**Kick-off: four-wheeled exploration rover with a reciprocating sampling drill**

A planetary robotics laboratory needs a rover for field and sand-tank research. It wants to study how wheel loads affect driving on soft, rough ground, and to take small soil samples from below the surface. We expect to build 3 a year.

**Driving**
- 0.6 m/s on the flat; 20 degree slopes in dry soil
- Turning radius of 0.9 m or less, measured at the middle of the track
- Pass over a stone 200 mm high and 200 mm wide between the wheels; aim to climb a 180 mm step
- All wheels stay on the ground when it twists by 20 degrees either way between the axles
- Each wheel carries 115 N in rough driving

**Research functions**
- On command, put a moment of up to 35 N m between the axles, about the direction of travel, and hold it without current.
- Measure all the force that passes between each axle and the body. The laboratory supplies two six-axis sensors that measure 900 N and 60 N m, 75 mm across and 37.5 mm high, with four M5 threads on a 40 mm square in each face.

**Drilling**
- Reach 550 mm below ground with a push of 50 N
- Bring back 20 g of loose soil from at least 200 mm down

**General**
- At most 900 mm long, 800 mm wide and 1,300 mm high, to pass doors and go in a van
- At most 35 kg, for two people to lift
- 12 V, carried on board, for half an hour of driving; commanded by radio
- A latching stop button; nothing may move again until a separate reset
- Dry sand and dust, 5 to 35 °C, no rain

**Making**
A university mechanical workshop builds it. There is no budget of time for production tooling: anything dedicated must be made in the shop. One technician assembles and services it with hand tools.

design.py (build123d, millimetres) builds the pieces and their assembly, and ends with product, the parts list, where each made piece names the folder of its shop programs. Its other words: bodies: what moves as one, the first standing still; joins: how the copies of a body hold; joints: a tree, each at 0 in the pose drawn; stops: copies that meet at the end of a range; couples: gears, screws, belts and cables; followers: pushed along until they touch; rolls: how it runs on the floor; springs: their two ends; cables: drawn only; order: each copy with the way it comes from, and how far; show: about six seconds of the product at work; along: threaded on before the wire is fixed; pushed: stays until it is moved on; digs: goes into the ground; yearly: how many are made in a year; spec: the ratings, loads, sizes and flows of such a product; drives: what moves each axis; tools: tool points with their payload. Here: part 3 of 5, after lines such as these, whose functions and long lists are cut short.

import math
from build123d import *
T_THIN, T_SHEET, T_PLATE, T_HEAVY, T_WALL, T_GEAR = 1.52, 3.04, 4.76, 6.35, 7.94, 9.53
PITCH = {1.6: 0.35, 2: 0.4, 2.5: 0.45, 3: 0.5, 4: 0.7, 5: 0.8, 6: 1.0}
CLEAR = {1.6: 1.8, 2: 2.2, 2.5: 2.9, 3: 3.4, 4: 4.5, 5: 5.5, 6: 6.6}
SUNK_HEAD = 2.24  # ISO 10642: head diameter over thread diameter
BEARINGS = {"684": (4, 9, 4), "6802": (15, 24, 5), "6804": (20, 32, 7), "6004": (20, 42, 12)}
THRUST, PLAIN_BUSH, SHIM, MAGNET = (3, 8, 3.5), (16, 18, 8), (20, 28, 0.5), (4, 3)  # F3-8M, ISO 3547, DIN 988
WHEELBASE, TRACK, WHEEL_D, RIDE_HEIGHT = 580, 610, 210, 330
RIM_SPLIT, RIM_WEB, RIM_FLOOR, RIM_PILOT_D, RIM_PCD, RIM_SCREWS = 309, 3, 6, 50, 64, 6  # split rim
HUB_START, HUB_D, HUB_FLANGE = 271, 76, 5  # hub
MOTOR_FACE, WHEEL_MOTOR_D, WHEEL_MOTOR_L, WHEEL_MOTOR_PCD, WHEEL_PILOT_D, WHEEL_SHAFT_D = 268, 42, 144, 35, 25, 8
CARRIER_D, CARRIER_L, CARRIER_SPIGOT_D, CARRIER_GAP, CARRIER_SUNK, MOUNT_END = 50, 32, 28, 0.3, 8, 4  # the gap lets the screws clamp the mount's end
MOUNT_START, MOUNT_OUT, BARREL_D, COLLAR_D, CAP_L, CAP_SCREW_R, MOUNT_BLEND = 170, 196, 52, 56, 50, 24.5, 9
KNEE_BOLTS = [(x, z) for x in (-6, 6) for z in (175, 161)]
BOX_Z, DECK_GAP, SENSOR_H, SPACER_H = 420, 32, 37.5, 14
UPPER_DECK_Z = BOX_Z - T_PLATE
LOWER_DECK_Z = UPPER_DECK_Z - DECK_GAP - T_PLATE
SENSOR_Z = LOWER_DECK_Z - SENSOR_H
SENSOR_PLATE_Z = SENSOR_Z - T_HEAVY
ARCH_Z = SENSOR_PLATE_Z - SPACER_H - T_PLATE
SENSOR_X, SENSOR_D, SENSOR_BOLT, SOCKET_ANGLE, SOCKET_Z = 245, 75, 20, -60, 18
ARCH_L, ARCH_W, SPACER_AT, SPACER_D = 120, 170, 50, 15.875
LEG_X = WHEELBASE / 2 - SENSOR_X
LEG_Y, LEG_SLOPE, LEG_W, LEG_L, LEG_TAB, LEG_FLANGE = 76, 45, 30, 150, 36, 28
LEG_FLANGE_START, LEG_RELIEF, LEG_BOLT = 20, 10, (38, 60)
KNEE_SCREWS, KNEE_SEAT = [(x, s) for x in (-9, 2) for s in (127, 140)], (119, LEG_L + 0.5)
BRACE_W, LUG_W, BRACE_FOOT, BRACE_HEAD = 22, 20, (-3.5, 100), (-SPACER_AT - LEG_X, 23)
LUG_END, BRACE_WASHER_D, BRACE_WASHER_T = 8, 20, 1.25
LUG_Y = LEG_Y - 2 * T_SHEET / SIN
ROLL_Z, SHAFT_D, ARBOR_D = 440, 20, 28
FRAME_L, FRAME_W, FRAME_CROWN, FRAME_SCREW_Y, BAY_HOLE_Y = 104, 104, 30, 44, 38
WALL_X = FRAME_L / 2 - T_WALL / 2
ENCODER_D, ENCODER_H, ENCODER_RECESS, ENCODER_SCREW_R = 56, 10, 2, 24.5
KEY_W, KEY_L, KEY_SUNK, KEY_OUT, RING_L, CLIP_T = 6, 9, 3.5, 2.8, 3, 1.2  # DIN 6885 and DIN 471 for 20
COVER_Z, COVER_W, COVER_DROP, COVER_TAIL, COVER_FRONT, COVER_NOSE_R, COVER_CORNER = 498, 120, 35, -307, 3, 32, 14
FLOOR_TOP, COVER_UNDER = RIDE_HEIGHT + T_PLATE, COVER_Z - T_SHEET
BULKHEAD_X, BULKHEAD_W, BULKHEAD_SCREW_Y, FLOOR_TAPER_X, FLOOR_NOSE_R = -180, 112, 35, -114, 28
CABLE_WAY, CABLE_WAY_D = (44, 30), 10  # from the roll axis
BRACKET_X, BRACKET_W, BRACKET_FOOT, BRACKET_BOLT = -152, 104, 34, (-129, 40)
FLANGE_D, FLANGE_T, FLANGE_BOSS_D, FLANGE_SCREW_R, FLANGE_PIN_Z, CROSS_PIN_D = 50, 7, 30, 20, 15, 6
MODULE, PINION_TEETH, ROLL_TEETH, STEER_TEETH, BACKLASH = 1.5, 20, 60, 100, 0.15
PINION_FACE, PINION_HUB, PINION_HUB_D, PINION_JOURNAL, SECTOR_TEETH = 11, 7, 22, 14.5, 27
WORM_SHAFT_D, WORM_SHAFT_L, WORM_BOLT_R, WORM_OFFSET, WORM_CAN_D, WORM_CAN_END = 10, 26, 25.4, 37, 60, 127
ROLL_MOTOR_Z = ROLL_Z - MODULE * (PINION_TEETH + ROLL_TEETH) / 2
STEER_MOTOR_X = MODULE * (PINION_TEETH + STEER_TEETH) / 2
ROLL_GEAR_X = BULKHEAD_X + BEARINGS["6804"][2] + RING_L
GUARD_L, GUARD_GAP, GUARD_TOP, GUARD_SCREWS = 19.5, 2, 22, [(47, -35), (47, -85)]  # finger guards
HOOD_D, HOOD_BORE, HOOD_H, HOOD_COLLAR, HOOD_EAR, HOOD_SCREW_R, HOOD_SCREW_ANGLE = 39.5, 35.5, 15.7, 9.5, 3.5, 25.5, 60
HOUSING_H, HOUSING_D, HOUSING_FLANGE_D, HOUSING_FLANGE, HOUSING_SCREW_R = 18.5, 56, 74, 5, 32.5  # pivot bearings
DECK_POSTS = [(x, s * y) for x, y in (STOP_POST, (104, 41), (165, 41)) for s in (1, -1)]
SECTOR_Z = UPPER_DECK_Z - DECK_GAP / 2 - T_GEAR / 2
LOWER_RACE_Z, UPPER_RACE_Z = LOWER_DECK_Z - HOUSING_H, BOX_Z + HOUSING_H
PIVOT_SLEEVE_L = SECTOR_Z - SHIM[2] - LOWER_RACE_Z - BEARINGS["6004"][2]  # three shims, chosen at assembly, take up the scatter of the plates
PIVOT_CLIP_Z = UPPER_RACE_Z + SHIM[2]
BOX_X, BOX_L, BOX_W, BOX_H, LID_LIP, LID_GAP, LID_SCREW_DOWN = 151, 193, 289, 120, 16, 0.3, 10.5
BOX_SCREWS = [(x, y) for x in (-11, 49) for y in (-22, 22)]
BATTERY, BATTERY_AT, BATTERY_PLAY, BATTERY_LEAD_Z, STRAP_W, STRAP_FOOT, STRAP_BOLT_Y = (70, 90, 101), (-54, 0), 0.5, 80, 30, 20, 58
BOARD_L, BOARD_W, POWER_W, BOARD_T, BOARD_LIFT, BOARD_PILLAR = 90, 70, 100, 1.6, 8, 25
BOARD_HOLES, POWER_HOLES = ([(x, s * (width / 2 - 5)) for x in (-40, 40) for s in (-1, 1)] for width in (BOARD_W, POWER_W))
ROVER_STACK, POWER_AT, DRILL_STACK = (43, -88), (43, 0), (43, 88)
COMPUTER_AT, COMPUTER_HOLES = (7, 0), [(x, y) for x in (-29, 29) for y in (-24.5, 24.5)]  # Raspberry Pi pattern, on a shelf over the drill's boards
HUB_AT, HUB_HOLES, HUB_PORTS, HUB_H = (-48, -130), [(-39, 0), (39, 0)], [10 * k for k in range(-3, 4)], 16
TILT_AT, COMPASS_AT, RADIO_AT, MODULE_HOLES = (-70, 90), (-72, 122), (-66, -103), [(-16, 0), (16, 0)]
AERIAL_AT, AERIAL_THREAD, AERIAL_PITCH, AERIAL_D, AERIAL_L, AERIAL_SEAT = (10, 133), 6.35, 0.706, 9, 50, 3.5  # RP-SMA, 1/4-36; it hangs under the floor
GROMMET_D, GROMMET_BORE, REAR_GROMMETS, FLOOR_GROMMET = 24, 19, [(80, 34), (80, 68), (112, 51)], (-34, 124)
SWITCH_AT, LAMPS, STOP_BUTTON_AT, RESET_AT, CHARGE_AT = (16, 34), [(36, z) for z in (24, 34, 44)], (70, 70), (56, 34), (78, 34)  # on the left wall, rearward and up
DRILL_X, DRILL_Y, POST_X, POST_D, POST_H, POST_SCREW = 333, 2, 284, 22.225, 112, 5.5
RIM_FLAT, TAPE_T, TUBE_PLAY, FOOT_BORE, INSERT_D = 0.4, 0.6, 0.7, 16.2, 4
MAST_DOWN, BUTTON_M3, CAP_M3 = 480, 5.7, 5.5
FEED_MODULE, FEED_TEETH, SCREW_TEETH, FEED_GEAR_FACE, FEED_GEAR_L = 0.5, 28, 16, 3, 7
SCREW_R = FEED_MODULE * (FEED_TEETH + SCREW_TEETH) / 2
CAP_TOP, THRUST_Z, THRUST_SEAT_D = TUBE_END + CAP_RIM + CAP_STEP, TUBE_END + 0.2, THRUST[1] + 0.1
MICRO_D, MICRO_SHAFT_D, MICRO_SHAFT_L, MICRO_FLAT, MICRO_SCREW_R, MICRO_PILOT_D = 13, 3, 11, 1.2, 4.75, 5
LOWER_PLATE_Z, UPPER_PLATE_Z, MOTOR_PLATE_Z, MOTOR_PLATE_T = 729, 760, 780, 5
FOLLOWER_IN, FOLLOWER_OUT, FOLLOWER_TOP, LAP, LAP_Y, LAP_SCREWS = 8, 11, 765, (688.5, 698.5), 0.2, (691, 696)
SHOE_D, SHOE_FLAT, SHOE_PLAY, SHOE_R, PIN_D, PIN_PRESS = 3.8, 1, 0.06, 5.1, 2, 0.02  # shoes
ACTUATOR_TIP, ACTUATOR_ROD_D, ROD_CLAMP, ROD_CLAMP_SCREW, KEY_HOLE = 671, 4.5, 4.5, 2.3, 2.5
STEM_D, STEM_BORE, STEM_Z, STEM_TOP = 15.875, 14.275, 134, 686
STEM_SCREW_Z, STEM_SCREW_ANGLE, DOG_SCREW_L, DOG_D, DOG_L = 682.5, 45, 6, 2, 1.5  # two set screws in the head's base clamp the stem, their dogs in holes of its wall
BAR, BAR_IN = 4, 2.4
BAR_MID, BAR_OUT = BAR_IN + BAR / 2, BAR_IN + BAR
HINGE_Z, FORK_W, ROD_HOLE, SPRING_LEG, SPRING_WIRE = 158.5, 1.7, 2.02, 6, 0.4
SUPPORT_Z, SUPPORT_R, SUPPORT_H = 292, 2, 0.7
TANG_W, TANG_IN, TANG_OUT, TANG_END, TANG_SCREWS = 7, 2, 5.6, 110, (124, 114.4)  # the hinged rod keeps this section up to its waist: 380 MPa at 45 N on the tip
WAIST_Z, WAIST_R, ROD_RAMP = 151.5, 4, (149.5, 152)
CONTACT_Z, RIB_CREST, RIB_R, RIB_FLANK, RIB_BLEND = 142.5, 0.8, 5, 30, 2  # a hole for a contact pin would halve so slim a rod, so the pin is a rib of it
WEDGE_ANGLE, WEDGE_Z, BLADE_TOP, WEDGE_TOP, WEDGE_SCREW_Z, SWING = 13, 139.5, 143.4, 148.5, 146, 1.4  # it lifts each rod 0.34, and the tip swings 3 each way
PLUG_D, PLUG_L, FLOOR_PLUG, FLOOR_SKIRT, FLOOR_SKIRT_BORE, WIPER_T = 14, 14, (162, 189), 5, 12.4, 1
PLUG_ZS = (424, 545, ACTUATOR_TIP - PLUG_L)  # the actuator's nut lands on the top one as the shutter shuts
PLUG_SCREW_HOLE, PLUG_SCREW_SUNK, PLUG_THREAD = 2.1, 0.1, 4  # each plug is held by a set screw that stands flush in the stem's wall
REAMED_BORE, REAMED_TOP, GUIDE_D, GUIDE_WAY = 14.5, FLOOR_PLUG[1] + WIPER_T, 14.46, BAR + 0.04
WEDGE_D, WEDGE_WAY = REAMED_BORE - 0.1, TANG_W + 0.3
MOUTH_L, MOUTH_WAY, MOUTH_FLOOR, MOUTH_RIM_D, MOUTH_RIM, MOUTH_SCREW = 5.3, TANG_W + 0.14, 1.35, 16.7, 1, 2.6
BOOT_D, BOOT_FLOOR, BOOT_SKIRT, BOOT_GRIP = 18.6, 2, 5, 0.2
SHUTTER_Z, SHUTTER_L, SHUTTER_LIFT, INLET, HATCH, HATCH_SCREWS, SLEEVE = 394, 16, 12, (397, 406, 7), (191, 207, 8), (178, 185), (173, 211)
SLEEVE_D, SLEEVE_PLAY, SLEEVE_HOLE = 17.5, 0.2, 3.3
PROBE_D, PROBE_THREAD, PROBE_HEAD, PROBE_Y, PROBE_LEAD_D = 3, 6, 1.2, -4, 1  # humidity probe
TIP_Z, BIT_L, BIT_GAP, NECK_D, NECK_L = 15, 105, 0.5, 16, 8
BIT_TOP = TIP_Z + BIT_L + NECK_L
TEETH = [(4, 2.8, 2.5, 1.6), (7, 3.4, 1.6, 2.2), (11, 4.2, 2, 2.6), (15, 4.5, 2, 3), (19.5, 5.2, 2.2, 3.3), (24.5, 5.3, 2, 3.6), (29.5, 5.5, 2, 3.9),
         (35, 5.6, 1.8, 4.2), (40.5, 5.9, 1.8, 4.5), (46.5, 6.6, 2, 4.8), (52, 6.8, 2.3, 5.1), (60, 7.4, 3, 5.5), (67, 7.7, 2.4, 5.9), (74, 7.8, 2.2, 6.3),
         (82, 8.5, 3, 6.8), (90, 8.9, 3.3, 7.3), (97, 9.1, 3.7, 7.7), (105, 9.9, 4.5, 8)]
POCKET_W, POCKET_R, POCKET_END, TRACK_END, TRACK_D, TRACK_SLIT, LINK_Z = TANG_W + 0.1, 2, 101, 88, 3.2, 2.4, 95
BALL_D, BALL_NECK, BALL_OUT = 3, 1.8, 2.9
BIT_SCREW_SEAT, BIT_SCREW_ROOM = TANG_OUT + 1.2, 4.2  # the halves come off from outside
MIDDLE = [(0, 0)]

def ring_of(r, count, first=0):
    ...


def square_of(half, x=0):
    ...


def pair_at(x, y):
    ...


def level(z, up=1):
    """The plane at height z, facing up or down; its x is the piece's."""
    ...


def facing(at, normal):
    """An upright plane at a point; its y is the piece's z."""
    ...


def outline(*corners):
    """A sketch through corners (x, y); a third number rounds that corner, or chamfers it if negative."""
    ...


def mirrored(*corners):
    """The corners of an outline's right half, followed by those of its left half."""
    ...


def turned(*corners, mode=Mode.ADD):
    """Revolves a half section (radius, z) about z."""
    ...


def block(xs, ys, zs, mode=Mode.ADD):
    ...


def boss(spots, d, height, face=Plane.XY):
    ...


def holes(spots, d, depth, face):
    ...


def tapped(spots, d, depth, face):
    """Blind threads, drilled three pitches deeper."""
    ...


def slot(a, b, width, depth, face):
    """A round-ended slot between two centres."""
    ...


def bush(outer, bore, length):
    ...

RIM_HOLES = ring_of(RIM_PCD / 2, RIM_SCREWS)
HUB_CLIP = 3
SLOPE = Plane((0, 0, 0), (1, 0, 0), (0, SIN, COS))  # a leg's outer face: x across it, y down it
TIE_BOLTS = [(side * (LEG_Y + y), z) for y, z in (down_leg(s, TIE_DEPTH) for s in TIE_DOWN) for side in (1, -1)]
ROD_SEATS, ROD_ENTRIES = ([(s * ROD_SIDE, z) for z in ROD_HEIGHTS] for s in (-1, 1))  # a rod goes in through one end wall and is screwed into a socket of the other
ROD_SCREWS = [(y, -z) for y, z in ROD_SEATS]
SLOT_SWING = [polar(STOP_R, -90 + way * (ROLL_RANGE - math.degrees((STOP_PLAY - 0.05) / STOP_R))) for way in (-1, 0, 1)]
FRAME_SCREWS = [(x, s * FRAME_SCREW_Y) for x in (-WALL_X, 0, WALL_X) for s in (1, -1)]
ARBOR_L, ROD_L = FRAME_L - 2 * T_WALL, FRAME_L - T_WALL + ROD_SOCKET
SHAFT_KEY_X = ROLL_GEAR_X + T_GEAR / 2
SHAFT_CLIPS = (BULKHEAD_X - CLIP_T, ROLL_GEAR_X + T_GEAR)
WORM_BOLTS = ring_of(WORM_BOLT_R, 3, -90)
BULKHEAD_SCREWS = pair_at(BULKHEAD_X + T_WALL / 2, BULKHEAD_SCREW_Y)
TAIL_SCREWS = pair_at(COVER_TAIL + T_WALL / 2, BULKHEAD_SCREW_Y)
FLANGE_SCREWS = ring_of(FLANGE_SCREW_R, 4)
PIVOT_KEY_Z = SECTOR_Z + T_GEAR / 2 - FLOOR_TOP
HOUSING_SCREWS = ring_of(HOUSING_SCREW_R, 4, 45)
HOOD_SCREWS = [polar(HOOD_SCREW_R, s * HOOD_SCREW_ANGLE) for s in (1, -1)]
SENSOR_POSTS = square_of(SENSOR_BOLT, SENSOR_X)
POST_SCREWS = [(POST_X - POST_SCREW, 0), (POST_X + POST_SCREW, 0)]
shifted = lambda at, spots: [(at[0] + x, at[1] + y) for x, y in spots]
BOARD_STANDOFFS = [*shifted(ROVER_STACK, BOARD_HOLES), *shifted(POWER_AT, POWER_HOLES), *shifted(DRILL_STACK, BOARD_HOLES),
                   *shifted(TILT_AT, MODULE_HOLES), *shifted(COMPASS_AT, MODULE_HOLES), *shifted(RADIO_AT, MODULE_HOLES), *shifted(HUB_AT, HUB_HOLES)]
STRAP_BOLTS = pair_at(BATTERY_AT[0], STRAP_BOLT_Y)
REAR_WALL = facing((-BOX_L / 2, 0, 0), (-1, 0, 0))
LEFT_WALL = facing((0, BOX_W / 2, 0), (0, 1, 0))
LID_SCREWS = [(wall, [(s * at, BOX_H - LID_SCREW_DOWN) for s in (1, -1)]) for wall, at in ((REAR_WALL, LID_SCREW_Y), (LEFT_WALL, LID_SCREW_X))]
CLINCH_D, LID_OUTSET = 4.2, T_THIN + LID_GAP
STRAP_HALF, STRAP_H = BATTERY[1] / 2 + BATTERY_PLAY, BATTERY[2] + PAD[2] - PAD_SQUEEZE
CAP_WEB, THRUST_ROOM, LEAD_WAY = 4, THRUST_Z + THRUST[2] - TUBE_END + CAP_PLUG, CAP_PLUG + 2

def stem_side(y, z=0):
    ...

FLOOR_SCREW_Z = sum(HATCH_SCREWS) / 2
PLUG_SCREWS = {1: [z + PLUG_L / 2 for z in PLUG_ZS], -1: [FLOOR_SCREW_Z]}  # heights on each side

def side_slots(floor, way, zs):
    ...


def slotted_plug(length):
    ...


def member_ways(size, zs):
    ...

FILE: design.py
def make_guide_plug():
    with BuildPart() as plug:
        slotted_plug(PLUG_L)
        holes(MIDDLE, CLEAR[2], PLUG_L, level(PLUG_L))
        holes([(0, PROBE_Y)], PROBE_LEAD_D + 0.8, PLUG_L, level(PLUG_L))
        tapped([(0, PLUG_L / 2)], 2, PLUG_THREAD, stem_side(PLUG_D / 2))
    return plug.part


def make_floor_plug():
    """Its closed ways shut the chamber's floor. Its skirt reaches down round the springs, and holds the members against the wedge's push just above the hinges."""
    with BuildPart() as plug:
        length = FLOOR_PLUG[1] - FLOOR_PLUG[0]
        turned((0, FLOOR_SKIRT), (FLOOR_SKIRT_BORE / 2, FLOOR_SKIRT), (FLOOR_SKIRT_BORE / 2, 0), (GUIDE_D / 2, 0), (GUIDE_D / 2, length, -0.15), (0, length))
        member_ways(GUIDE_WAY, (0, length))
        tapped([(0, FLOOR_SCREW_Z - FLOOR_PLUG[0])], 2, PLUG_THREAD, stem_side(-GUIDE_D / 2))
        tapped([(0, z - FLOOR_PLUG[0]) for z in HATCH_SCREWS], 2, 5.5, stem_side(GUIDE_D / 2))
    return plug.part


def make_chamber_wiper():
    """The sample lies on it; it keeps the fines out of the ways below. Drawn at its free size"""
    with BuildPart() as wiper:
        boss(MIDDLE, REAMED_BORE + BOOT_GRIP / 2, WIPER_T)
        member_ways(BAR - BOOT_GRIP / 2, (0, WIPER_T))
    return wiper.part


def mouth_section():
    return [(0, -MOUTH_RIM), (MOUTH_RIM_D / 2, -MOUTH_RIM, -0.3), (MOUTH_RIM_D / 2, 0), (GUIDE_D / 2, 0), (GUIDE_D / 2, MOUTH_L, -0.3), (0, MOUTH_L)]


def make_mouth_plug():
    """The rods swing in its slots, whose flanks take a side load off the hinges; the boot snaps over its rim. Drawn from the stem's end."""
    with BuildPart() as plug:
        turned(*mouth_section())
        side_slots(MOUTH_FLOOR, MOUTH_WAY, (-MOUTH_RIM, MOUTH_L))
        for s in (1, -1):
            tapped([(0, MOUTH_SCREW)], 2, PLUG_THREAD, stem_side(s * GUIDE_D / 2))
    return plug.part


def make_stem_boot():
    """Shuts the stem's end, wipes the rods and covers the mouth plug's screws; drawn at its free size, from the stem's end."""
    with BuildPart() as boot:
        bore, bottom, grip = (STEM_D - BOOT_GRIP) / 2, -MOUTH_RIM - BOOT_FLOOR, BOOT_GRIP / 4
        turned((0, bottom), (BOOT_D / 2, bottom, 1), (BOOT_D / 2, BOOT_SKIRT, -0.3), (bore, BOOT_SKIRT, -0.6), (bore, 0), (MOUTH_RIM_D / 2, 0), (MOUTH_RIM_D / 2, -MOUTH_RIM), (0, -MOUTH_RIM))
        for s in (1, -1):
            block((s * (TANG_IN + grip), s * (TANG_OUT - grip)), (grip - TANG_W / 2, TANG_W / 2 - grip), (bottom, 0), Mode.SUBTRACT)
    return boot.part


def make_shutter():
    with BuildPart() as shutter:
        slotted_plug(SHUTTER_L)
        tapped(MIDDLE, 2, 7, level(SHUTTER_L))
        holes([(0, PROBE_Y)], PROBE_D, PROBE_THREAD + 1, level(SHUTTER_L))
        holes([(0, PROBE_Y)], PROBE_D - PITCH[PROBE_D], SHUTTER_L, level(SHUTTER_L))
    return shutter.part


def make_humidity_probe():
    with BuildPart() as probe:
        turned((0, -SHUTTER_L), (1.15, -SHUTTER_L, 0.5), (1.15, -PROBE_THREAD), (PROBE_D / 2, -PROBE_THREAD), (PROBE_D / 2, 0), (0, 0))
        with BuildSketch():
            RegularPolygon(2, 6, major_radius=False)
        extrude(amount=PROBE_HEAD)
    return probe.part


PUSH_ROD = (SHUTTER_Z + SHUTTER_L - 6, ACTUATOR_TIP + ROD_CLAMP - 0.5)


def make_push_rod():
    with BuildPart() as rod:
        boss(MIDDLE, 2, PUSH_ROD[1] - PUSH_ROD[0])
    return rod.part


FORK_END, FORK_DEPTH = -2, 5.2  # from the hinge


def make_member():
    """x from the drill's axis, z from the hinge."""
    with BuildPart() as member:
        top = LAP[1] - HINGE_Z
        block((BAR_IN, BAR_OUT), (-BAR / 2, BAR / 2), (FORK_END, top))
        block((BAR_IN, BAR_OUT), (LAP_Y, BAR), (LAP[0] - 0.1 - HINGE_Z, top), Mode.SUBTRACT)
        outside, side = facing((BAR_OUT, 0, 0), (1, 0, 0)), stem_side(BAR / 2)
        slot((0, FORK_END - 1), (0, FORK_END + FORK_DEPTH - FORK_W / 2), FORK_W, BAR, outside)
        holes([(0, SUPPORT_Z - HINGE_Z)], PIN_D, BAR, outside)
        holes([(-BAR_MID, 0)], PIN_D - 0.02, BAR, side)
        holes([(-BAR_MID, z - HINGE_Z) for z in LAP_SCREWS], 2, BAR, side)
        holes([(-BAR_MID - 1, SPRING_LEG)], 0.5, 1.5, side)
    return member.part


def hinged_rod_side():
    flank, (low, high) = math.radians(RIB_FLANK), [z - HINGE_Z for z in ROD_RAMP]
    end, rib, apex = TANG_END - HINGE_Z, CONTACT_Z - HINGE_Z, RIB_CREST + RIB_R - RIB_R / math.cos(flank)
    root = (TANG_IN - apex) / math.tan(flank)
    return Plane.XZ * outline((TANG_IN, end), (TANG_OUT, end), (TANG_OUT, low, RIB_BLEND), (BAR_OUT, high), (BAR_OUT, BAR / 2, 1.9), (TANG_IN, BAR / 2, 1.9),
                              (TANG_IN, rib + root, RIB_BLEND), (apex, rib, RIB_R), (TANG_IN, rib - root, RIB_BLEND))


def make_hinged_rod():
    """Case-hardened over a tough core, where the wedge bears on it and bends it; x from the drill's axis, z from the hinge."""
    with BuildPart() as rod:
        extrude(hinged_rod_side(), TANG_W / 2, both=True)
        run_out = WAIST_Z - WAIST_R - HINGE_Z
        for s in (1, -1):
            waist = outline((s * BAR / 2, BAR), (s * BAR / 2, run_out, WAIST_R), (s * TANG_W, run_out), (s * TANG_W, BAR))
            extrude(Plane.YZ * waist, STEM_D, both=True, mode=Mode.SUBTRACT)
            block((0, BAR_OUT + 1), (s * (FORK_W / 2 - 0.04), s * BAR), (FORK_END - 0.3, BAR), Mode.SUBTRACT)
        holes([(0, z) for z in TANG_SCREWS], 2, TANG_OUT - TANG_IN, facing((TANG_OUT, 0, -HINGE_Z), (1, 0, 0)))
        holes([(-BAR_MID, 0)], ROD_HOLE, BAR, stem_side(BAR / 2))
        holes([(-BAR_MID - 1, -SPRING_LEG)], 0.5, 1.5, stem_side(BAR / 2))
    return rod.part


def make_torsion_spring():
    """Its coil stands on z = 0; both legs end in a hook."""
    with BuildPart() as spring:
        bush(2.9, 2.9 - 2 * SPRING_WIRE, 1.3)
        for s in (1, -1):
            block((0.85, 1.15), (s * 0.6, s * (SPRING_LEG + 0.15)), (0.05, SPRING_WIRE))
            boss([(1, s * SPRING_LEG)], SPRING_WIRE, 1.5, level(-1.2))
    return spring.part


def wedge_half(z):
    """Half the blade's thickness at a height: at mid stroke it touches both ribs."""
    lean = math.radians(WEDGE_ANGLE)
    return RIB_CREST + RIB_R - RIB_R / math.cos(lean) - (z - CONTACT_Z) * math.tan(lean)


def make_wedge():
    """A case-hardened blade between two soft cheeks, which fill the stem and take its screws; it comes out downward."""
    with BuildPart() as wedge:
        length, blade = WEDGE_TOP - WEDGE_Z, BLADE_TOP - WEDGE_Z
        turned((0, 0), (WEDGE_D / 2, 0), (WEDGE_D / 2, length, -0.3), (0, length))
        ways = outline(*mirrored((wedge_half(BLADE_TOP), blade), (wedge_half(WEDGE_Z), 0), (WEDGE_D, 0), (WEDGE_D, length)))
        extrude(Plane.XZ * ways, WEDGE_WAY / 2, both=True, mode=Mode.SUBTRACT)
        holes([(0, WEDGE_SCREW_Z - WEDGE_Z)], 2, WEDGE_D, stem_side(WEDGE_D / 2))
    return wedge.part

def bit_section():
    """Half section of the toothed cone, from the tip; the teeth point away from it."""
    corners = [(0, 0), (0.9, 0)]
    for k, (at, radius, flank, foot) in enumerate(TEETH):
        corners += [(foot, at - flank), (radius, at - 0.2), (radius, at), (TEETH[k + 1][3] if k + 1 < len(TEETH) else NECK_D / 2, at)]
    return [*corners, (NECK_D / 2, BIT_L + NECK_L), (0, BIT_L + NECK_L)]


BIT_FACE = facing((BIT_GAP, 0, -TIP_Z), (-1, 0, 0))


def bit_half():
    turned(*bit_section())
    block((-NECK_D, BIT_GAP), (-NECK_D, NECK_D), (0, BIT_L + NECK_L), Mode.SUBTRACT)
    extrude(BIT_FACE * outline(*mirrored((POCKET_W / 2, TANG_END - POCKET_R, POCKET_R), (POCKET_W / 2, BIT_TOP + BAR))), BIT_GAP - TANG_OUT, mode=Mode.SUBTRACT)
    slot((0, POCKET_END + BAR / 2), (0, TANG_END), BAR + 0.1, TANG_OUT - BIT_GAP, BIT_FACE)  # the link's ball goes in here
    holes([(0, z) for z in TANG_SCREWS], CLEAR[2], NECK_D, BIT_FACE)
    holes([(0, z) for z in TANG_SCREWS], BIT_SCREW_ROOM, NECK_D, BIT_FACE.offset(BIT_GAP - BIT_SCREW_SEAT))


def make_ball_pin():
    """Stands on z = 0, its shank below."""
    with BuildPart() as pin:
        r = (PIN_D + PIN_PRESS) / 2
        turned((0, -2.9), (r, -2.9, -0.2), (r, 0), (BALL_NECK / 2, 0.2), (BALL_NECK / 2, BALL_OUT), (0, BALL_OUT))
        with Locations((0, 0, BALL_OUT)):
            Sphere(BALL_D / 2)
    return pin.part


def make_track_bit():
    with BuildPart() as bit:
        bit_half()
        holes([(BALL_OUT - BIT_GAP, 0)], TRACK_D, POCKET_END + 3 - TRACK_END, level(POCKET_END + 3 - TIP_Z))
        slot((0, TRACK_END + TRACK_SLIT), (0, POCKET_END + 4), TRACK_SLIT, BALL_OUT - 2 * BIT_GAP, BIT_FACE)
    return bit.part


def make_pin_bit():
    with BuildPart() as bit:
        bit_half()
        holes([(0, LINK_Z)], PIN_D, NECK_D, BIT_FACE)
    return bit.part


# ======== standard parts

HEXAGON = {1.6: 1.5, 2: 1.5, 2.5: 2, 3: 2.5, 4: 3, 5: 4, 6: 5}
CAP_HEAD = {1.6: 3, 2: 3.8, 2.5: 4.5, 3: CAP_M3, 4: 7, 5: 8.5, 6: 10}
BUTTON_HEAD = {3: (BUTTON_M3, 1.65), 4: (7.6, 2.2), 5: (9.5, 2.75), 6: (10.5, 3.3)}
NUTS = {2: (4, 1.6), 3: (5.5, 2.4), 4: (7, 3.2), 5: (8, 4.7)}


def socket(across, top, depth):
    with BuildSketch(level(top)) as sketch:
        RegularPolygon(across / 2, 6, major_radius=False)
    extrude(sketch.sketch, -depth, mode=Mode.SUBTRACT)


def make_cap_screw(d, length):
    with BuildPart() as screw:
        turned((0, -length), (d / 2, -length, -d / 10), (d / 2, 0), (CAP_HEAD[d] / 2, 0), (CAP_HEAD[d] / 2, d, -d / 10), (0, d))
        socket(HEXAGON[d], d, 0.55 * d)
    return screw.part


def make_button_screw(d, length):
    with BuildPart() as screw:
        head, high = BUTTON_HEAD[d]
        turned((0, -length), (d / 2, -length, -d / 10), (d / 2, 0), (head / 2, 0), (head / 2, 0.15 * high), (0.4 * head, 0.7 * high, d / 2), (0.24 * head, high), (0, high))
        socket(0.62 * d, high, 0.6 * high)
    return screw.part


def make_sunk_screw(d, length):
    with BuildPart() as screw:
        turned((0, -length), (d / 2, -length, -d / 10), (d / 2, (1 - SUNK_HEAD) * d / 2), (SUNK_HEAD * d / 2, 0), (0, 0))
        socket(0.62 * d, 0, 0.4 * d)
    return screw.part


def make_set_screw(d, length):
    with BuildPart() as screw:
        turned((0, -length), (d / 2, -length, -d / 8), (d / 2, 0), (0, 0))
        socket(d / 2, 0, 0.4 * length)
    return screw.part


def make_dog_screw():
    with BuildPart() as screw:
        shoulder = DOG_L - DOG_SCREW_L
        turned((0, -DOG_SCREW_L), (DOG_D / 2, -DOG_SCREW_L, -0.2), (DOG_D / 2, shoulder), (1.5, shoulder, -0.15), (1.5, 0), (0, 0))
        socket(1.5, 0, 2)
    return screw.part


def make_tapping_screw(d, length):
    with BuildPart() as screw:
        turned((0, -length), (0.2, -length), (d / 2, 0.8 * d - length), (d / 2, 0), (0.95 * d, 0), (0.95 * d, 0.8 * d, 0.7), (0, 0.8 * d))
    return screw.part


def make_threaded_rod(d, length):
    with BuildPart() as rod:
        boss(MIDDLE, d, length, level(-length))
    return rod.part


def make_dowel(d, length):
    with BuildPart() as dowel:
        turned((0, 0), (d / 2, 0, -d / 10), (d / 2, length, -d / 10), (0, length))
    return dowel.part


def make_nut(d):
    with BuildPart() as nut:
        with BuildSketch():
            RegularPolygon(NUTS[d][0] / 2, 6, major_radius=False)
            Circle(d / 2, mode=Mode.SUBTRACT)
        extrude(amount=NUTS[d][1])
    return nut.part


def make_standoff(d):
    with BuildPart() as standoff:
        bush(CLINCH_D, d, BOARD_LIFT)
    return standoff.part


def make_ring(bore, outer, length):
    with BuildPart() as ring:
        bush(outer, bore, length)
    return ring.part


def make_magnet():
    with BuildPart() as magnet:
        turned((0, 0), (MAGNET[0] / 2, 0, -0.2), (MAGNET[0] / 2, MAGNET[1], -0.2), (0, MAGNET[1]))
    return magnet.part


def make_insert():
    with BuildPart() as insert:
        turned((1.5, -4), (INSERT_D / 2, -4), (INSERT_D / 2, 0), (1.5, 0))
    return insert.part


def make_clinch_nut():
    with BuildPart() as nut:
        turned((1.5, -0.9), (CLINCH_D / 2, -0.9), (CLINCH_D / 2, 0), (3.15, 0), (3.15, 1.5), (1.5, 1.5))
    return nut.part


def make_circlip(groove, outer, thickness):
    with BuildPart() as clip:
        bush(outer, groove, thickness)
        block((-outer, 0), (-1, 1), (0, thickness), Mode.SUBTRACT)
    return clip.part


def make_key():
    with BuildPart() as key:
        Box(KEY_W, KEY_W - 0.02, KEY_L, align=(Align.MIN, Align.CENTER, Align.CENTER))
    return key.part


def make_inner_ring(number):
    with BuildPart() as ring:
        bore, outer, width = BEARINGS[number]
        top = (bore + 0.32 * (outer - bore)) / 2
        turned((bore / 2, 0, -0.2), (top, 0), (top, width), (bore / 2, width, -0.2))
    return ring.part


def make_outer_ring(number):
    with BuildPart() as ring:
        bore, outer, width = BEARINGS[number]
        inside, land = (bore + 0.32 * (outer - bore)) / 2 + 0.05, outer / 2 - 0.12 * (outer - bore)
        turned((inside, 0.3), (land, 0.3), (land, 0), (outer / 2, 0, -0.2), (outer / 2, width, -0.2), (land, width), (land, width - 0.3), (inside, width - 0.3))
    return ring.part


# ======== where each copy stands, what it moves with, and the order in which it goes in

PLACES, BODIES, JOINS = {}, {"front": []}, []
UP, DOWN, HERE = (0, 0, 1), (0, 0, -1), Location()
FLIP = Rot(180, 0, 0)


def fit(piece, place, body):
    """Enters one copy and returns its name."""
    PLACES.setdefault(piece, []).append(place)
    name = f"{piece}-{len(PLACES[piece])}"
    BODIES.setdefault(body, []).append(name)
    return name


def along(frame, way):
    return [round(v, 4) for v in (frame * Pos(*way)).position - frame.position]


def spot(frame, *point):
    return [round(v, 3) for v in (frame * Pos(*point)).position]


def put(names, frame=None, way=UP, travel=0):
    step = {"put": [names] if isinstance(names, str) else list(names)}
    return step if frame is None else {**step, "from": along(frame, way), "travel": travel}


def group(name, steps, frame, way, travel):
    """Built aside, then brought in as one."""
    return [{"group": name, "steps": steps}, put("@" + name, frame, way, travel)]


def fitted(piece, frame, spots, body, travel, way=UP):
    """Copies at spots of a frame's xy plane, which come in along its z."""
    return put([fit(piece, frame * Pos(*at), body) for at in spots], frame, way, travel)


def screws(piece, frame, spots, body):
    return fitted(piece, frame, spots, body, float(piece.rpartition("x")[2]) + 2)


def join(how, name, *others):
    JOINS.extend([name, other, how] for other in others)


def bearing(number, place, housing, housing_body, shaft_body, travel=15):
    """Pressed into its housing from the +z of its place."""
    rings = fit(f"Bearing {number} outer", place, housing_body), fit(f"Bearing {number} inner", place, shaft_body)
    join("press", rings[0], housing)
    return rings[1], put(rings, place, UP, travel)


def circlip(piece, place, body):
    return {**put(fit(piece, place, body), place, (1, 0, 0), 30), "in_place": "opened"}


def motor(piece, place, body, output_body, turn=0, shaft=None):
    return fit(piece, place, body), fit(shaft or piece + " shaft", place * Rot(0, 0, turn), output_body)


def encoder(place, body, shaft, shaft_body, travel):
    """An absolute encoder, whose hub is pushed onto a 20 shaft."""
    case, hub = fit("Joint encoder", place, body), fit("Joint encoder hub", place, shaft_body)
    join("press", hub, shaft)
    return [put([case, hub], place, UP, travel), screws("Cap screw M3x12", place * Pos(0, 0, ENCODER_H - 4), ring_of(ENCODER_SCREW_R, 2), body)]


# ---- wheels
WHEELS, AXLES, WHEEL_MOTORS, TYRES = [], {}, {}, {}


def wheel_drive(axle, body, wheel):
    """Motor, bearing carrier and hub in their mount."""
    face = axle * Pos(0, 0, MOTOR_FACE)
    mount, carrier = fit("Motor mount", axle * Pos(0, 0, MOUNT_START), body), fit("Bearing carrier", face, body)
    hub = fit("Hub", axle * Pos(0, 0, HUB_START), wheel)
    WHEEL_MOTORS[wheel] = motor("Wheel motor", face, body, wheel)
    inner, inner_step = bearing("6802", axle * Pos(0, 0, HUB_START + HUB_CLIP + BEARINGS["6802"][2]) * FLIP, carrier, body, wheel)
    outer, outer_step = bearing("6802", face * Pos(0, 0, CARRIER_L - BEARINGS["6802"][2]), carrier, body, wheel)
    join("press", hub, inner, outer)
    # The hub goes into the outer bearing while a tube through the carrier backs that inner ring. A flat sleeve then presses both rings of the inner bearing at once,
    # with the hub on the anvil and the carrier on four pins through the hub's holes, so that no force passes the balls.
    unit = [put(carrier), outer_step, put(hub, axle, UP, 33), inner_step, circlip("Circlip 15", axle * Pos(0, 0, HUB_START + HUB_CLIP - 1.05), wheel)]
    back = axle * Pos(0, 0, MOUNT_START - 3) * FLIP
    return [put(mount), put(WHEEL_MOTORS[wheel], axle, DOWN, 125), *group(wheel + " hub", unit, axle, UP, 25),
            fitted("Cap screw M4x30", face * Pos(0, 0, CARRIER_L - CARRIER_SUNK), ring_of(WHEEL_MOTOR_PCD / 2, 4, 45), body, 55),
            put(fit("Encoder cap", axle * Pos(0, 0, MOUNT_START - CAP_L), body), axle, DOWN, CAP_L), screws("Cap screw M2x8", back, ring_of(CAP_SCREW_R, 2), body)]


def wheel_on_hub(axle, wheel):
    split = axle * Pos(0, 0, RIM_SPLIT)
    TYRES[wheel] = fit("Tyre", axle * Pos(0, 0, TRACK / 2), wheel)
    rims = fit("Outer rim", split, wheel), fit("Inner rim", split * FLIP, wheel)
    join("glue", TYRES[wheel], *rims)  # the beads are bonded against creep
    steps = [put(TYRES[wheel]), put(rims[0], axle, UP, 50), put(rims[1], axle, DOWN, 55)]
    return [*group(wheel + " tyre", steps, axle, UP, 55), screws("Rim screw M4x14", split * Pos(0, 0, RIM_FLOOR), RIM_HOLES, wheel)]


# ---- arches
def bolted(screw, face, spots, grip, body):
    """Screws from a face, and their nuts on the far side."""
    return [screws(screw, face, spots, body), fitted("Nut M" + screw.rpartition("M")[2][0], face * Pos(0, 0, -grip) * FLIP, [(x, -y) for x, y in spots], body, 8)]


def arch(frame, body, end):
    """One axle with its legs and wheel drives, hung under its sensor plate."""
    top = frame * Pos(0, 0, ARCH_Z + T_PLATE)
    steps, drives, wheels = [put(fit("Arch plate", frame * Pos(0, 0, ARCH_Z), body))], [], []
    for side in (1, -1):
        wheel = f"{end} {'left' if along(frame, (0, side, 0))[1] > 0 else 'right'} wheel"
        bend = frame * Pos(LEG_X, side * LEG_Y, ARCH_Z)
        turn = Rot(0, 0, 90 - 90 * side)
        face, across = bend * turn * SLOPE.location, lambda spots: [(side * x, s) for x, s in spots]
        (foot,), (head,) = across([BRACE_FOOT]), across([BRACE_HEAD])
        lie = face * Pos(*foot, -2 * T_SHEET) * Rot(0, 0, math.degrees(math.atan2(head[1] - foot[1], head[0] - foot[0])))
        leg = [put(fit("Leg" if side > 0 else "Mirrored leg", bend, body)), put(fit("Brace", lie, body), face, DOWN, 30), *bolted("Button screw M4x10", face, [foot], 2 * T_SHEET, body),
               put(fit("Brace lug", frame * Pos(-SPACER_AT, side * LUG_Y, ARCH_Z) * turn, body), face, DOWN, 10),
               fitted("Brace washer", face * Pos(0, 0, -T_SHEET), [head], body, 5),
               *bolted("Button screw M4x12", face * Pos(0, 0, BRACE_WASHER_T - T_SHEET), [head], 2 * T_SHEET + BRACE_WASHER_T, body),
               put(fit("Knee" if side > 0 else "Mirrored knee", bend * turn * Plane.YZ.location, body), face, DOWN, 30), screws("Button screw M4x12", face, across(KNEE_SCREWS), body)]
        steps += [*group(wheel + " leg", leg, frame, DOWN, 20), *bolted("Button screw M4x12", top, [(LEG_BOLT[0], side * LEG_BOLT[1])], T_PLATE + T_SHEET, body)]
        AXLES[wheel] = axle = frame * Plane((LEG_X, 0, WHEEL_D / 2), (-side, 0, 0), (0, side, 0)).location
        drives += [*group(wheel + " drive", wheel_drive(axle, body, wheel), frame, DOWN, 40),
                   screws("Button screw M4x16", axle * Pos(0, -WHEEL_D / 2, MOUNT_OUT), KNEE_BOLTS, body)]
        wheels += wheel_on_hub(axle, wheel)
        WHEELS.append(wheel)
    outside = frame * Plane((LEG_X + LEG_W / 2 - 2 * T_SHEET, 0, ARCH_Z), (0, 1, 0), (1, 0, 0)).location
    steps += [put(fit("Tie bar", outside, body), outside, DOWN, 10), *bolted("Button screw M5x12", outside * Pos(0, 0, 2 * T_SHEET), TIE_BOLTS, 2 * T_SHEET, body)]
    steps += [*drives, fitted("Arch spacer", top, square_of(SPACER_AT), body, 10)]
    return [*group(end + " arch", steps, frame, DOWN, 30), screws("Cap screw M5x28", frame * Pos(0, 0, ARCH_Z - T_SHEET) * FLIP, square_of(SPACER_AT), body), *wheels]


def sensor_plate(frame, body):
    under = frame * Pos(0, 0, SENSOR_PLATE_Z)
    return [put(fit("Sensor plate", under, body), frame, DOWN, 10), screws("Cap screw M5x14", under * FLIP, square_of(SENSOR_BOLT), body)]


FRONT_AXLE, REAR_AXLE = Pos(SENSOR_X, 0, 0), Pos(-SENSOR_X, 0, 0) * Rot(0, 0, 180)
FORWARD, BACK = (1, 0, 0), (-1, 0, 0)


def upright(x, way=1, z=ROLL_Z):
    """A plate across the rover, with its z forward or back."""
    return Plane((x, 0, z), (0, way, 0), (way, 0, 0)).location


def on_shaft(x, way=1):
    """On the roll axis, with x up."""
    return Plane((x, 0, ROLL_Z), UP, (way, 0, 0)).location


# ---- bogie and rear body
def spring_pack():
    shaft = fit("Spring shaft", on_shaft(-SENSOR_X), "shaft")
    steps = [put(shaft), put(fit("Middle wall", upright(-SENSOR_X - T_WALL / 2), "bogie"), HERE, BACK, 90)]
    steps += [put(fit("Spiral spring", on_shaft(-SENSOR_X + way * WALL_X / 2, way), "bogie"), HERE, (way, 0, 0), 90) for way in (1, -1)]
    for way in (1, -1):
        place = upright(-SENSOR_X + way * FRAME_L / 2, -way)
        wall = fit("End wall", place, "bogie")
        ring, step = bearing("6804", place * Pos(0, 0, T_WALL - BEARINGS["6804"][2]), wall, "bogie", "shaft")
        join("press", ring, shaft)
        parts = [put(wall), step]
        if way > 0:
            parts += [fitted("Dowel 10x28", place * Pos(0, 0, T_WALL - 28), [SLOT_SWING[1]], "bogie", 12, DOWN)]
            join("press", wall, "Dowel 10x28-1")
        steps += group(wall, parts, place, DOWN, 60)
    return steps


def anchor_rods():
    """The springs are wound in the finished frame. The first pair of rods goes half way in, a keyed lever on the shaft's nose winds that spring 264 degrees and is pinned under the floor,
    the second pair takes the slack spring's tail, and the lever is let back; both then stand at 132 degrees, as they are drawn, and the rods go home."""
    walls = PLACES["End wall"]
    return [*[fitted("Anchor rod", wall, ROD_ENTRIES, "bogie", ROD_L + 2, DOWN) for wall in walls], *[screws("Sunk screw M4x14", wall * FLIP, ROD_SCREWS, "bogie") for wall in walls]]


def bogie():
    floor = REAR_AXLE * Pos(0, 0, LOWER_DECK_Z)
    return [put(fit("Force sensor", Pos(-SENSOR_X, 0, SENSOR_Z), "bogie")), put(fit("Bogie floor", floor, "bogie"), HERE, UP, 10),
            screws("Cap screw M5x14", floor * Pos(0, 0, T_PLATE), square_of(SENSOR_BOLT), "bogie"), *group("spring pack", spring_pack(), HERE, UP, 20),
            screws("Cap screw M4x12", floor * FLIP, FRAME_SCREWS, "bogie"), *anchor_rods(), *sensor_plate(REAR_AXLE, "bogie")]


def pinion_on(place, body, lift, turn):
    hub = place * Rot(0, 0, turn) * Pos(0, 0, lift)
    return [put(fit("Pinion", hub, body), place, UP, 28), screws("Set screw M4x6", hub * facing((-WORM_SHAFT_D / 2 - 5.99, 0, PINION_HUB / 2), BACK).location, MIDDLE, body)]


HALF_TOOTH = 180 / PINION_TEETH
WORM_FACE = upright(BRACKET_X + T_SHEET, -1, ROLL_MOTOR_Z)
ROLL_MOTOR = motor("Worm motor", WORM_FACE, "rear", "roll pinion", HALF_TOOTH)


def pinion_bush(wall, place, body):
    step = fitted("Plain bush", place, MIDDLE, body, 12)
    join("press", wall, *step["put"])
    return step


def long_grommet(wall, x):
    step = fitted("Long grommet", upright(x, -1), [CABLE_WAY], "rear", 12)
    join("snap", wall, *step["put"])
    return step


def rear_body():
    shaft, width = "Spring shaft-1", BEARINGS["6804"][2]
    steps = [*encoder(upright(-SENSOR_X + FRAME_L / 2), "bogie", shaft, "shaft", 45), circlip("Circlip 20", on_shaft(SHAFT_CLIPS[0]), "shaft")]
    bulkhead = fit("Bulkhead", upright(BULKHEAD_X), "rear")
    ring, step = bearing("6804", upright(BULKHEAD_X + width, -1), bulkhead, "rear", "shaft")
    join("press", ring, shaft)
    steps += [*group("bulkhead", [put(bulkhead), step, pinion_bush(bulkhead, upright(BULKHEAD_X + T_WALL, -1, ROLL_MOTOR_Z), "rear"), long_grommet(bulkhead, BULKHEAD_X)], HERE, FORWARD, 30), put(fit("Shaft ring", on_shaft(BULKHEAD_X + width), "shaft"), HERE, FORWARD, 20),
              put(fit("Key", on_shaft(SHAFT_KEY_X) * Pos(SHAFT_D / 2 - KEY_SUNK, 0, 0), "shaft"), HERE, UP, 8),
              put(fit("Roll gear", on_shaft(ROLL_GEAR_X), "shaft"), HERE, FORWARD, 16), circlip("Circlip 20", on_shaft(SHAFT_CLIPS[1]), "shaft"),
              put(fit("Shaft ring", on_shaft(COVER_TAIL + T_WALL), "shaft"), HERE, BACK, 25)]
    tail = fit("Tail plate", upright(COVER_TAIL), "rear")
    ring, step = bearing("6804", upright(COVER_TAIL + T_WALL - width), tail, "rear", "shaft")
    join("press", ring, shaft)
    steps += [*group("tail", [put(tail), step, long_grommet(tail, COVER_TAIL)], HERE, BACK, 22), *encoder(upright(COVER_TAIL, -1), "rear", shaft, "shaft", 14)]
    under = Pos(0, 0, RIDE_HEIGHT) * FLIP
    steps += [put(fit("Rear floor", Pos(0, 0, RIDE_HEIGHT), "rear"), HERE, (0.3, 0, -1), 10), screws("Sunk screw M4x14", under, BULKHEAD_SCREWS, "rear")]
    drive = [put(fit("Motor bracket", upright(BRACKET_X, 1, ROLL_MOTOR_Z), "rear")), fitted("Small grommet", upright(BRACKET_X, -1), [CABLE_WAY], "rear", 8),
             put([fit("Gear guard", place, "rear") for place in (upright(BRACKET_X, -1), upright(BRACKET_X - GUARD_L))], HERE, BACK, 10),
             screws("Tapping screw 2.9x9.5", upright(BRACKET_X + T_SHEET), mirrored(*GUARD_SCREWS), "rear"), put(ROLL_MOTOR, HERE, FORWARD, 40),
             screws("Button screw M6x14", WORM_FACE * Pos(0, 0, T_SHEET), WORM_BOLTS, "rear"), *pinion_on(WORM_FACE, "roll pinion", T_SHEET + 1, HALF_TOOTH)]
    join("snap", "Motor bracket-1", "Small grommet-1")
    return [*steps, *group("roll drive", drive, HERE, FORWARD, 32), *bolted("Sunk screw M4x12", under, pair_at(*BRACKET_BOLT), T_PLATE + T_SHEET, "rear")]


def rear_cover():
    top = Pos(0, 0, COVER_Z)
    return [put(fit("Rear cover", top, "rear"), HERE, UP, 45), screws("Button screw M4x12", top, [*TAIL_SCREWS, *BULKHEAD_SCREWS], "rear"),
            screws("Button screw M4x10", top, FLANGE_SCREWS, "rear"), *bolted("Button screw M4x10", top, pair_at(*BRACKET_BOLT), 2 * T_SHEET, "rear")]


# ---- steering pivot and front decks
STEER_FACE = Pos(STEER_MOTOR_X, 0, LOWER_DECK_Z) * Rot(0, 0, 90)
STEER_MOTOR = motor("Worm motor", STEER_FACE, "front", "steer pinion", HALF_TOOTH)


def pivot_housing(place, name):
    housing = fit("Pivot housing", place, "front")
    ring, step = bearing("6004", place * Pos(0, 0, HOUSING_H - BEARINGS["6004"][2]), housing, "front", "rear")
    join("press", ring, "Pivot shaft-1")
    return [*group(name, [put(housing), step], place, UP, 8), screws("Cap screw M4x10", place * Pos(0, 0, HOUSING_FLANGE), HOUSING_SCREWS, "front")]


def pivot_flange(place):
    flange, pin = fit("Pivot flange", place, "rear"), fit("Dowel 6x30", place * facing((0, -FLANGE_BOSS_D / 2, FLANGE_PIN_Z), (0, 1, 0)).location, "rear")
    join("press", pin, flange)
    return [put(flange, place, DOWN, 28), put(pin, HERE, (0, 1, 0), 32)]


def pinion_hood(place):
    return [put(fit("Pinion hood", place, "front"), place, UP, 25), screws("Cap screw M3x8", place * Pos(0, 0, HOOD_EAR), HOOD_SCREWS, "front")]


def on_pivot(piece, z):
    return fitted(piece, Pos(0, 0, z), MIDDLE, "rear", round(COVER_Z - z))


def front_body():
    lower, top = Pos(0, 0, LOWER_DECK_Z), Pos(0, 0, BOX_Z)
    steps = [put(fit("Lower deck", lower, "front")), *pivot_housing(lower * FLIP, "lower housing"), put(STEER_MOTOR, HERE, DOWN, 30),
             screws("Button screw M6x16", STEER_FACE * Pos(0, 0, T_PLATE), WORM_BOLTS, "front"),
             *pinion_on(STEER_FACE, "steer pinion", SECTOR_Z + (T_GEAR - PINION_FACE) / 2 - PINION_HUB - LOWER_DECK_Z, HALF_TOOTH), *pinion_hood(lower * Pos(STEER_MOTOR_X, 0, T_PLATE))]
    steps += group("pivot", [put(fit("Pivot shaft", Pos(0, 0, FLOOR_TOP), "rear")), *pivot_flange(Pos(0, 0, FLOOR_TOP))], HERE, DOWN, 140)
    steps += [on_pivot("Pivot sleeve", SECTOR_Z - SHIM[2] - PIVOT_SLEEVE_L), on_pivot("Shim ring", SECTOR_Z - SHIM[2]),
              *[put(fit("Key", side * Pos(SHAFT_D / 2 - KEY_SUNK, 0, FLOOR_TOP + PIVOT_KEY_Z), "rear"), side, FORWARD, 8) for side in (HERE, Rot(0, 0, 180))],
              on_pivot("Steering sector", SECTOR_Z), on_pivot("Shim ring", SECTOR_Z + T_GEAR), on_pivot("Pivot sleeve", SECTOR_Z + T_GEAR + SHIM[2]),
              fitted("Deck post", lower * Pos(0, 0, T_PLATE), [*DECK_POSTS, *SENSOR_POSTS], "front", 10)]
    upper = [put(fit("Upper deck", Pos(0, 0, UPPER_DECK_Z), "front")), *pivot_housing(top, "upper housing"), put(fit("Drill post", top * Pos(POST_X, 0, 0), "front"), HERE, UP, 10),
             screws("Cap screw M4x16", Pos(0, 0, UPPER_DECK_Z) * FLIP, POST_SCREWS, "front"),
             pinion_bush("Upper deck-1", Pos(STEER_MOTOR_X, 0, BOX_Z - 0.2) * FLIP, "front"), *pinion_hood(Pos(STEER_MOTOR_X, 0, UPPER_DECK_Z) * FLIP)]
    steps += [*group("upper deck", upper, HERE, UP, 85), *bolted("Sunk screw M5x50", top, DECK_POSTS, BOX_Z - LOWER_DECK_Z, "front"),
              put(fit("Force sensor", Pos(SENSOR_X, 0, SENSOR_Z) * Rot(0, 0, -90), "front"), HERE, DOWN, 10), screws("Sunk screw M5x50", top, SENSOR_POSTS, "front"), *sensor_plate(FRONT_AXLE, "front"),
              on_pivot("Shim ring", UPPER_RACE_Z), circlip("Circlip 20", Pos(0, 0, PIVOT_CLIP_Z), "rear"), *encoder(Pos(0, 0, UPPER_RACE_Z) * Rot(0, 0, 180), "front", "Pivot shaft-1", "rear", 60), *pivot_flange(Pos(0, 0, COVER_UNDER) * FLIP)]
    return [*group("front body", steps, HERE, UP, 10), screws("Cap screw M4x12", Pos(0, 0, RIDE_HEIGHT) * FLIP, FLANGE_SCREWS, "rear")]


# ---- electronics box
BOX = Pos(BOX_X, 0, BOX_Z)
PANEL, BOARDS = BOX * LEFT_WALL.location, {}


def board_stack(at, names, spots=BOARD_HOLES):
    steps = []
    for k, (piece, name) in enumerate(names):
        BOARDS[name] = place = BOX * Pos(*at, BOARD_LIFT + k * (BOARD_T + BOARD_PILLAR))
        copy, top = fit(piece, place, "front"), place * Pos(0, 0, T_THIN if name == "shelf" else BOARD_T)
        if name == "shelf":
            standoffs = fitted("Standoff M2.5", place, shifted(COMPUTER_AT, COMPUTER_HOLES), "front", 10, DOWN)
            join("press", copy, *standoffs["put"])
            steps += group(name, [put(copy), standoffs], HERE, UP, 120)
        else:
            steps.append(put(copy, HERE, UP, 120))
        steps.append(fitted("Board pillar", top, spots, "front", 10) if k + 1 < len(names) else screws("Cap screw M3x6", top, spots, "front"))
    return steps


def module(piece, place, spots, screw="M3"):
    BOARDS[piece] = place
    return [put(fit(piece, place, "front"), HERE, UP, 120), fitted(f"Cap screw {screw}x6", place * Pos(0, 0, BOARD_T), spots, "front", 120)]


def battery():
    base = BOX * Pos(*BATTERY_AT, 2 * T_THIN)
    strap, pad = fit("Battery strap", base, "front"), fit("Battery pad", base * Pos(0, 0, STRAP_H), "front")
    join("glue", pad, strap)
    return [fitted("Battery tray", base * Pos(0, 0, -T_THIN), MIDDLE, "front", 125), fitted("Battery", base, MIDDLE, "front", 125), *group("strap", [put(strap), put(pad, HERE, DOWN, 110)], HERE, UP, 125),
            *bolted("Button screw M4x10", BOX * Pos(0, 0, 3 * T_THIN), STRAP_BOLTS, 3 * T_THIN, "front")]


def panel():
    inside = lambda at: PANEL * Pos(*at, -T_THIN) * FLIP
    return [fitted("Toggle switch", PANEL, [SWITCH_AT], "front", 20, DOWN), fitted("Switch nut", PANEL, [SWITCH_AT], "front", 16),
            fitted("Reset button", PANEL, [RESET_AT], "front", 15, DOWN), fitted("Button nut", PANEL, [RESET_AT], "front", 10),
            fitted("Charge socket", PANEL, [CHARGE_AT], "front", 15), fitted("Socket nut", inside(CHARGE_AT), MIDDLE, "front", 14),
            fitted("Stop button", PANEL, [STOP_BUTTON_AT], "front", 40), fitted("Stop button nut", inside(STOP_BUTTON_AT), MIDDLE, "front", 38)]


def aerial():
    under = BOX * Pos(*AERIAL_AT, 0) * FLIP
    return [fitted("Aerial socket", under, MIDDLE, "front", 15, DOWN), fitted("Aerial nut", under, MIDDLE, "front", 11), fitted("Aerial", under * Pos(0, 0, AERIAL_SEAT), MIDDLE, "front", 8)]

def electronics_box():
    box, floor = fit("Box", BOX, "front"), BOX * Pos(0, 0, T_THIN)
    pressed = [fitted("Standoff M3", BOX, BOARD_STANDOFFS, "front", 10, DOWN),
               *[fitted("Clinch nut M3", BOX * wall.location * Pos(0, 0, -T_THIN) * Rot(0, 180, 0), spots, "front", 4) for wall, spots in LID_SCREWS]]
    lamps = fitted("Lamp", PANEL * Pos(0, 0, -T_THIN - 1), LAMPS, "front", 10, DOWN)
    join("glue", box, *lamps["put"])
    join("press", box, *[name for step in pressed for name in step["put"]])
    grommets = [fitted("Grommet", BOX * REAR_WALL.location, REAR_GROMMETS, "front", 6), fitted("Grommet", BOX * FLIP, [(FLOOR_GROMMET[0], -FLOOR_GROMMET[1])], "front", 6)]
    join("snap", box, *[name for step in grommets for name in step["put"]])
    steps = [*group("box", [put(box), *pressed, lamps, *grommets], HERE, UP, 10), screws("Button screw M4x6", floor, BOX_SCREWS, "front"), *battery()]
    for piece, at, spots in (("USB hub", HUB_AT, HUB_HOLES), ("Inclinometer", TILT_AT, MODULE_HOLES), ("Compass", COMPASS_AT, MODULE_HOLES), ("Radio", RADIO_AT, MODULE_HOLES)):
        steps += module(piece, BOX * Pos(*at, BOARD_LIFT), spots)
    steps += [*panel(), *aerial(), *board_stack(POWER_AT, [("Power board", "power")], POWER_HOLES)]
    steps += board_stack(ROVER_STACK, [("Motor board", name) for name in ("front wheels", "rear wheels", "chassis")])
    steps += board_stack(DRILL_STACK, [("Drill board", "feeds"), ("Drill board", "head"), ("Computer shelf", "shelf")])
    steps += module("Computer", BOARDS["shelf"] * Pos(*COMPUTER_AT, BOARD_LIFT) * Rot(0, 0, 180), COMPUTER_HOLES, "M2.5")  # its ports look back into the free corner
    return [*steps, fitted("Lid", BOX * Pos(0, 0, BOX_H) * FLIP, MIDDLE, "front", 20, DOWN),
            *[screws("Button screw M3x6", BOX * wall.offset(LID_OUTSET).location, spots, "front") for wall, spots in LID_SCREWS]]


# ---- drill
DRILL = Pos(DRILL_X, DRILL_Y, 0)
height = lambda z: DRILL * Pos(0, 0, z)
radial = lambda frame, at, normal: frame * facing(at, normal).location
HALVES = {"front": DRILL, "rear": DRILL * Rot(0, 0, 180)}
HINGED_RODS, CAM_SHOES = {}, {}


def drill_half(half):
    """A long member with its hinged rod, which goes up through the floor plug."""
    frame, slide, jaw = HALVES[half], half + " member", half + " bit"
    hinge = frame * Pos(0, 0, HINGE_Z)
    member, HINGED_RODS[half] = fit("Member", hinge, slide), fit("Hinged rod", hinge, jaw)
    support, pin = fit("Support pin", radial(frame, (BAR_OUT, 0, SUPPORT_Z), FORWARD), slide), fit("Dowel 2x6", radial(hinge, (BAR_MID, -BAR / 2, 0), (0, 1, 0)), slide)
    spring = fit("Torsion spring", hinge * Plane((BAR_MID, BAR / 2, 0), FORWARD, (0, 1, 0)).location, slide)
    join("press", member, support, pin)
    steps = [put(HINGED_RODS[half]), put(member, frame, UP, 8), put(pin, frame, (0, 1, 0), 6), put(spring, frame, (0, 1, 0), 4)]
    return [*group(half + " half", steps, frame, DOWN, 540), put(support, frame, FORWARD, 5)]


def stem_screws(piece, heights, sunk_by=0):
    """From both sides of the stem; heights holds a list for each."""
    return [screws(piece, DRILL * stem_side(s * (STEM_D / 2 - sunk_by)).location, [(0, z) for z in zs], "drill") for s, zs in heights.items()]


def stem_end():
    """Wedge, mouth plug and boot go on over the tangs; the two bit halves, hooked together, follow. All come off again with a key."""
    wedge, mouth, boot = fit("Wedge", height(WEDGE_Z), "drill"), fit("Mouth plug", height(STEM_Z), "drill"), fit("Stem boot", height(STEM_Z), "drill")
    join("snap", mouth, boot)
    track, blade = (fit(piece, frame * Pos(0, 0, TIP_Z), half + " bit") for piece, (half, frame) in zip(("Track bit", "Pin bit"), HALVES.items()))
    link = fit("Ball pin", radial(HALVES["rear"], (BIT_GAP, 0, LINK_Z), BACK), "rear bit")
    join("press", link, blade)
    pair = [put(track), {"group": "pin half", "steps": [put(blade), put(link, DRILL, FORWARD, 5)]}, {"put": ["@pin half"], "path": [[0, 0, 11], [-8, 0, 0]]}]
    return [put(wedge, DRILL, DOWN, 42), *stem_screws("Cap screw M2x4", dict.fromkeys((1, -1), [WEDGE_SCREW_Z])), put(mouth, DRILL, DOWN, 32),
            *stem_screws("Set screw M2x4", dict.fromkeys((1, -1), [STEM_Z + MOUTH_SCREW]), PLUG_SCREW_SUNK), put(boot, DRILL, DOWN, 32), *group("bit", pair, DRILL, DOWN, 22),
            *[screws("Cap screw M2x4", radial(frame, (BIT_SCREW_SEAT, 0, 0), FORWARD), [(0, z) for z in TANG_SCREWS], half + " bit") for half, frame in HALVES.items()]]


def stem_and_bit():
    floor, wiper = fit("Floor plug", height(FLOOR_PLUG[0]), "drill"), fit("Chamber wiper", height(FLOOR_PLUG[1]), "drill")
    join("glue", floor, wiper)
    shutter, probe = fit("Shutter", height(SHUTTER_Z), "shutter"), fit("Humidity probe", height(SHUTTER_Z + SHUTTER_L) * Pos(0, PROBE_Y), "shutter")
    return [put(floor), put(wiper, DRILL, UP, 5), *drill_half("front"), *drill_half("rear"), put(shutter, DRILL, UP, 310), put(probe, DRILL, UP, 18),
            put(fit("Push rod", height(PUSH_ROD[0]), "shutter"), DRILL, UP, 10), *[put(fit("Guide plug", height(z), "drill"), DRILL, UP, 705 - z) for z in PLUG_ZS],
            put(fit("Stem", height(STEM_Z), "drill"), DRILL, UP, 570), *stem_screws("Set screw M2x4", PLUG_SCREWS, PLUG_SCREW_SUNK),
            put(fit("Hatch sleeve", height(SLEEVE[0]), "drill"), DRILL, UP, 530), screws("Sunk screw M2x6", radial(DRILL, (0, SLEEVE_D / 2, 0), (0, 1, 0)), [(0, z) for z in HATCH_SCREWS], "drill"), *stem_end()]


def micro_motor_screws(face, body):
    return screws("Cap screw M1.6x5", face * Pos(0, 0, 2.2), ring_of(MICRO_SCREW_R, 2), body)


def set_screw(piece, frame, z, flat, body):
    return fitted(piece, radial(frame, (flat + float(piece.rpartition("x")[2]), 0, z), FORWARD), MIDDLE, body, 16)


SCREW_AXIS = DRILL * Pos(0, SCREW_R, 0)
CAM_FACE, FEED_FACE = height(MOTOR_PLATE_Z + MOTOR_PLATE_T) * FLIP, height(CAP_TOP - CAP_WEB)
CAM_MOTOR = motor("Cam motor", CAM_FACE, "drill", "cam")
FEED_TURN = 180 / FEED_TEETH - 90  # a gap of the feed gear faces the lead screw
FEED_MOTOR = motor("Feed motor", FEED_FACE, "mast", "feed gear", FEED_TURN)
ACTUATOR = fit("Shutter actuator", height(LOWER_PLATE_Z), "drill"), fit("Shutter actuator rod", height(ACTUATOR_TIP), "shutter")
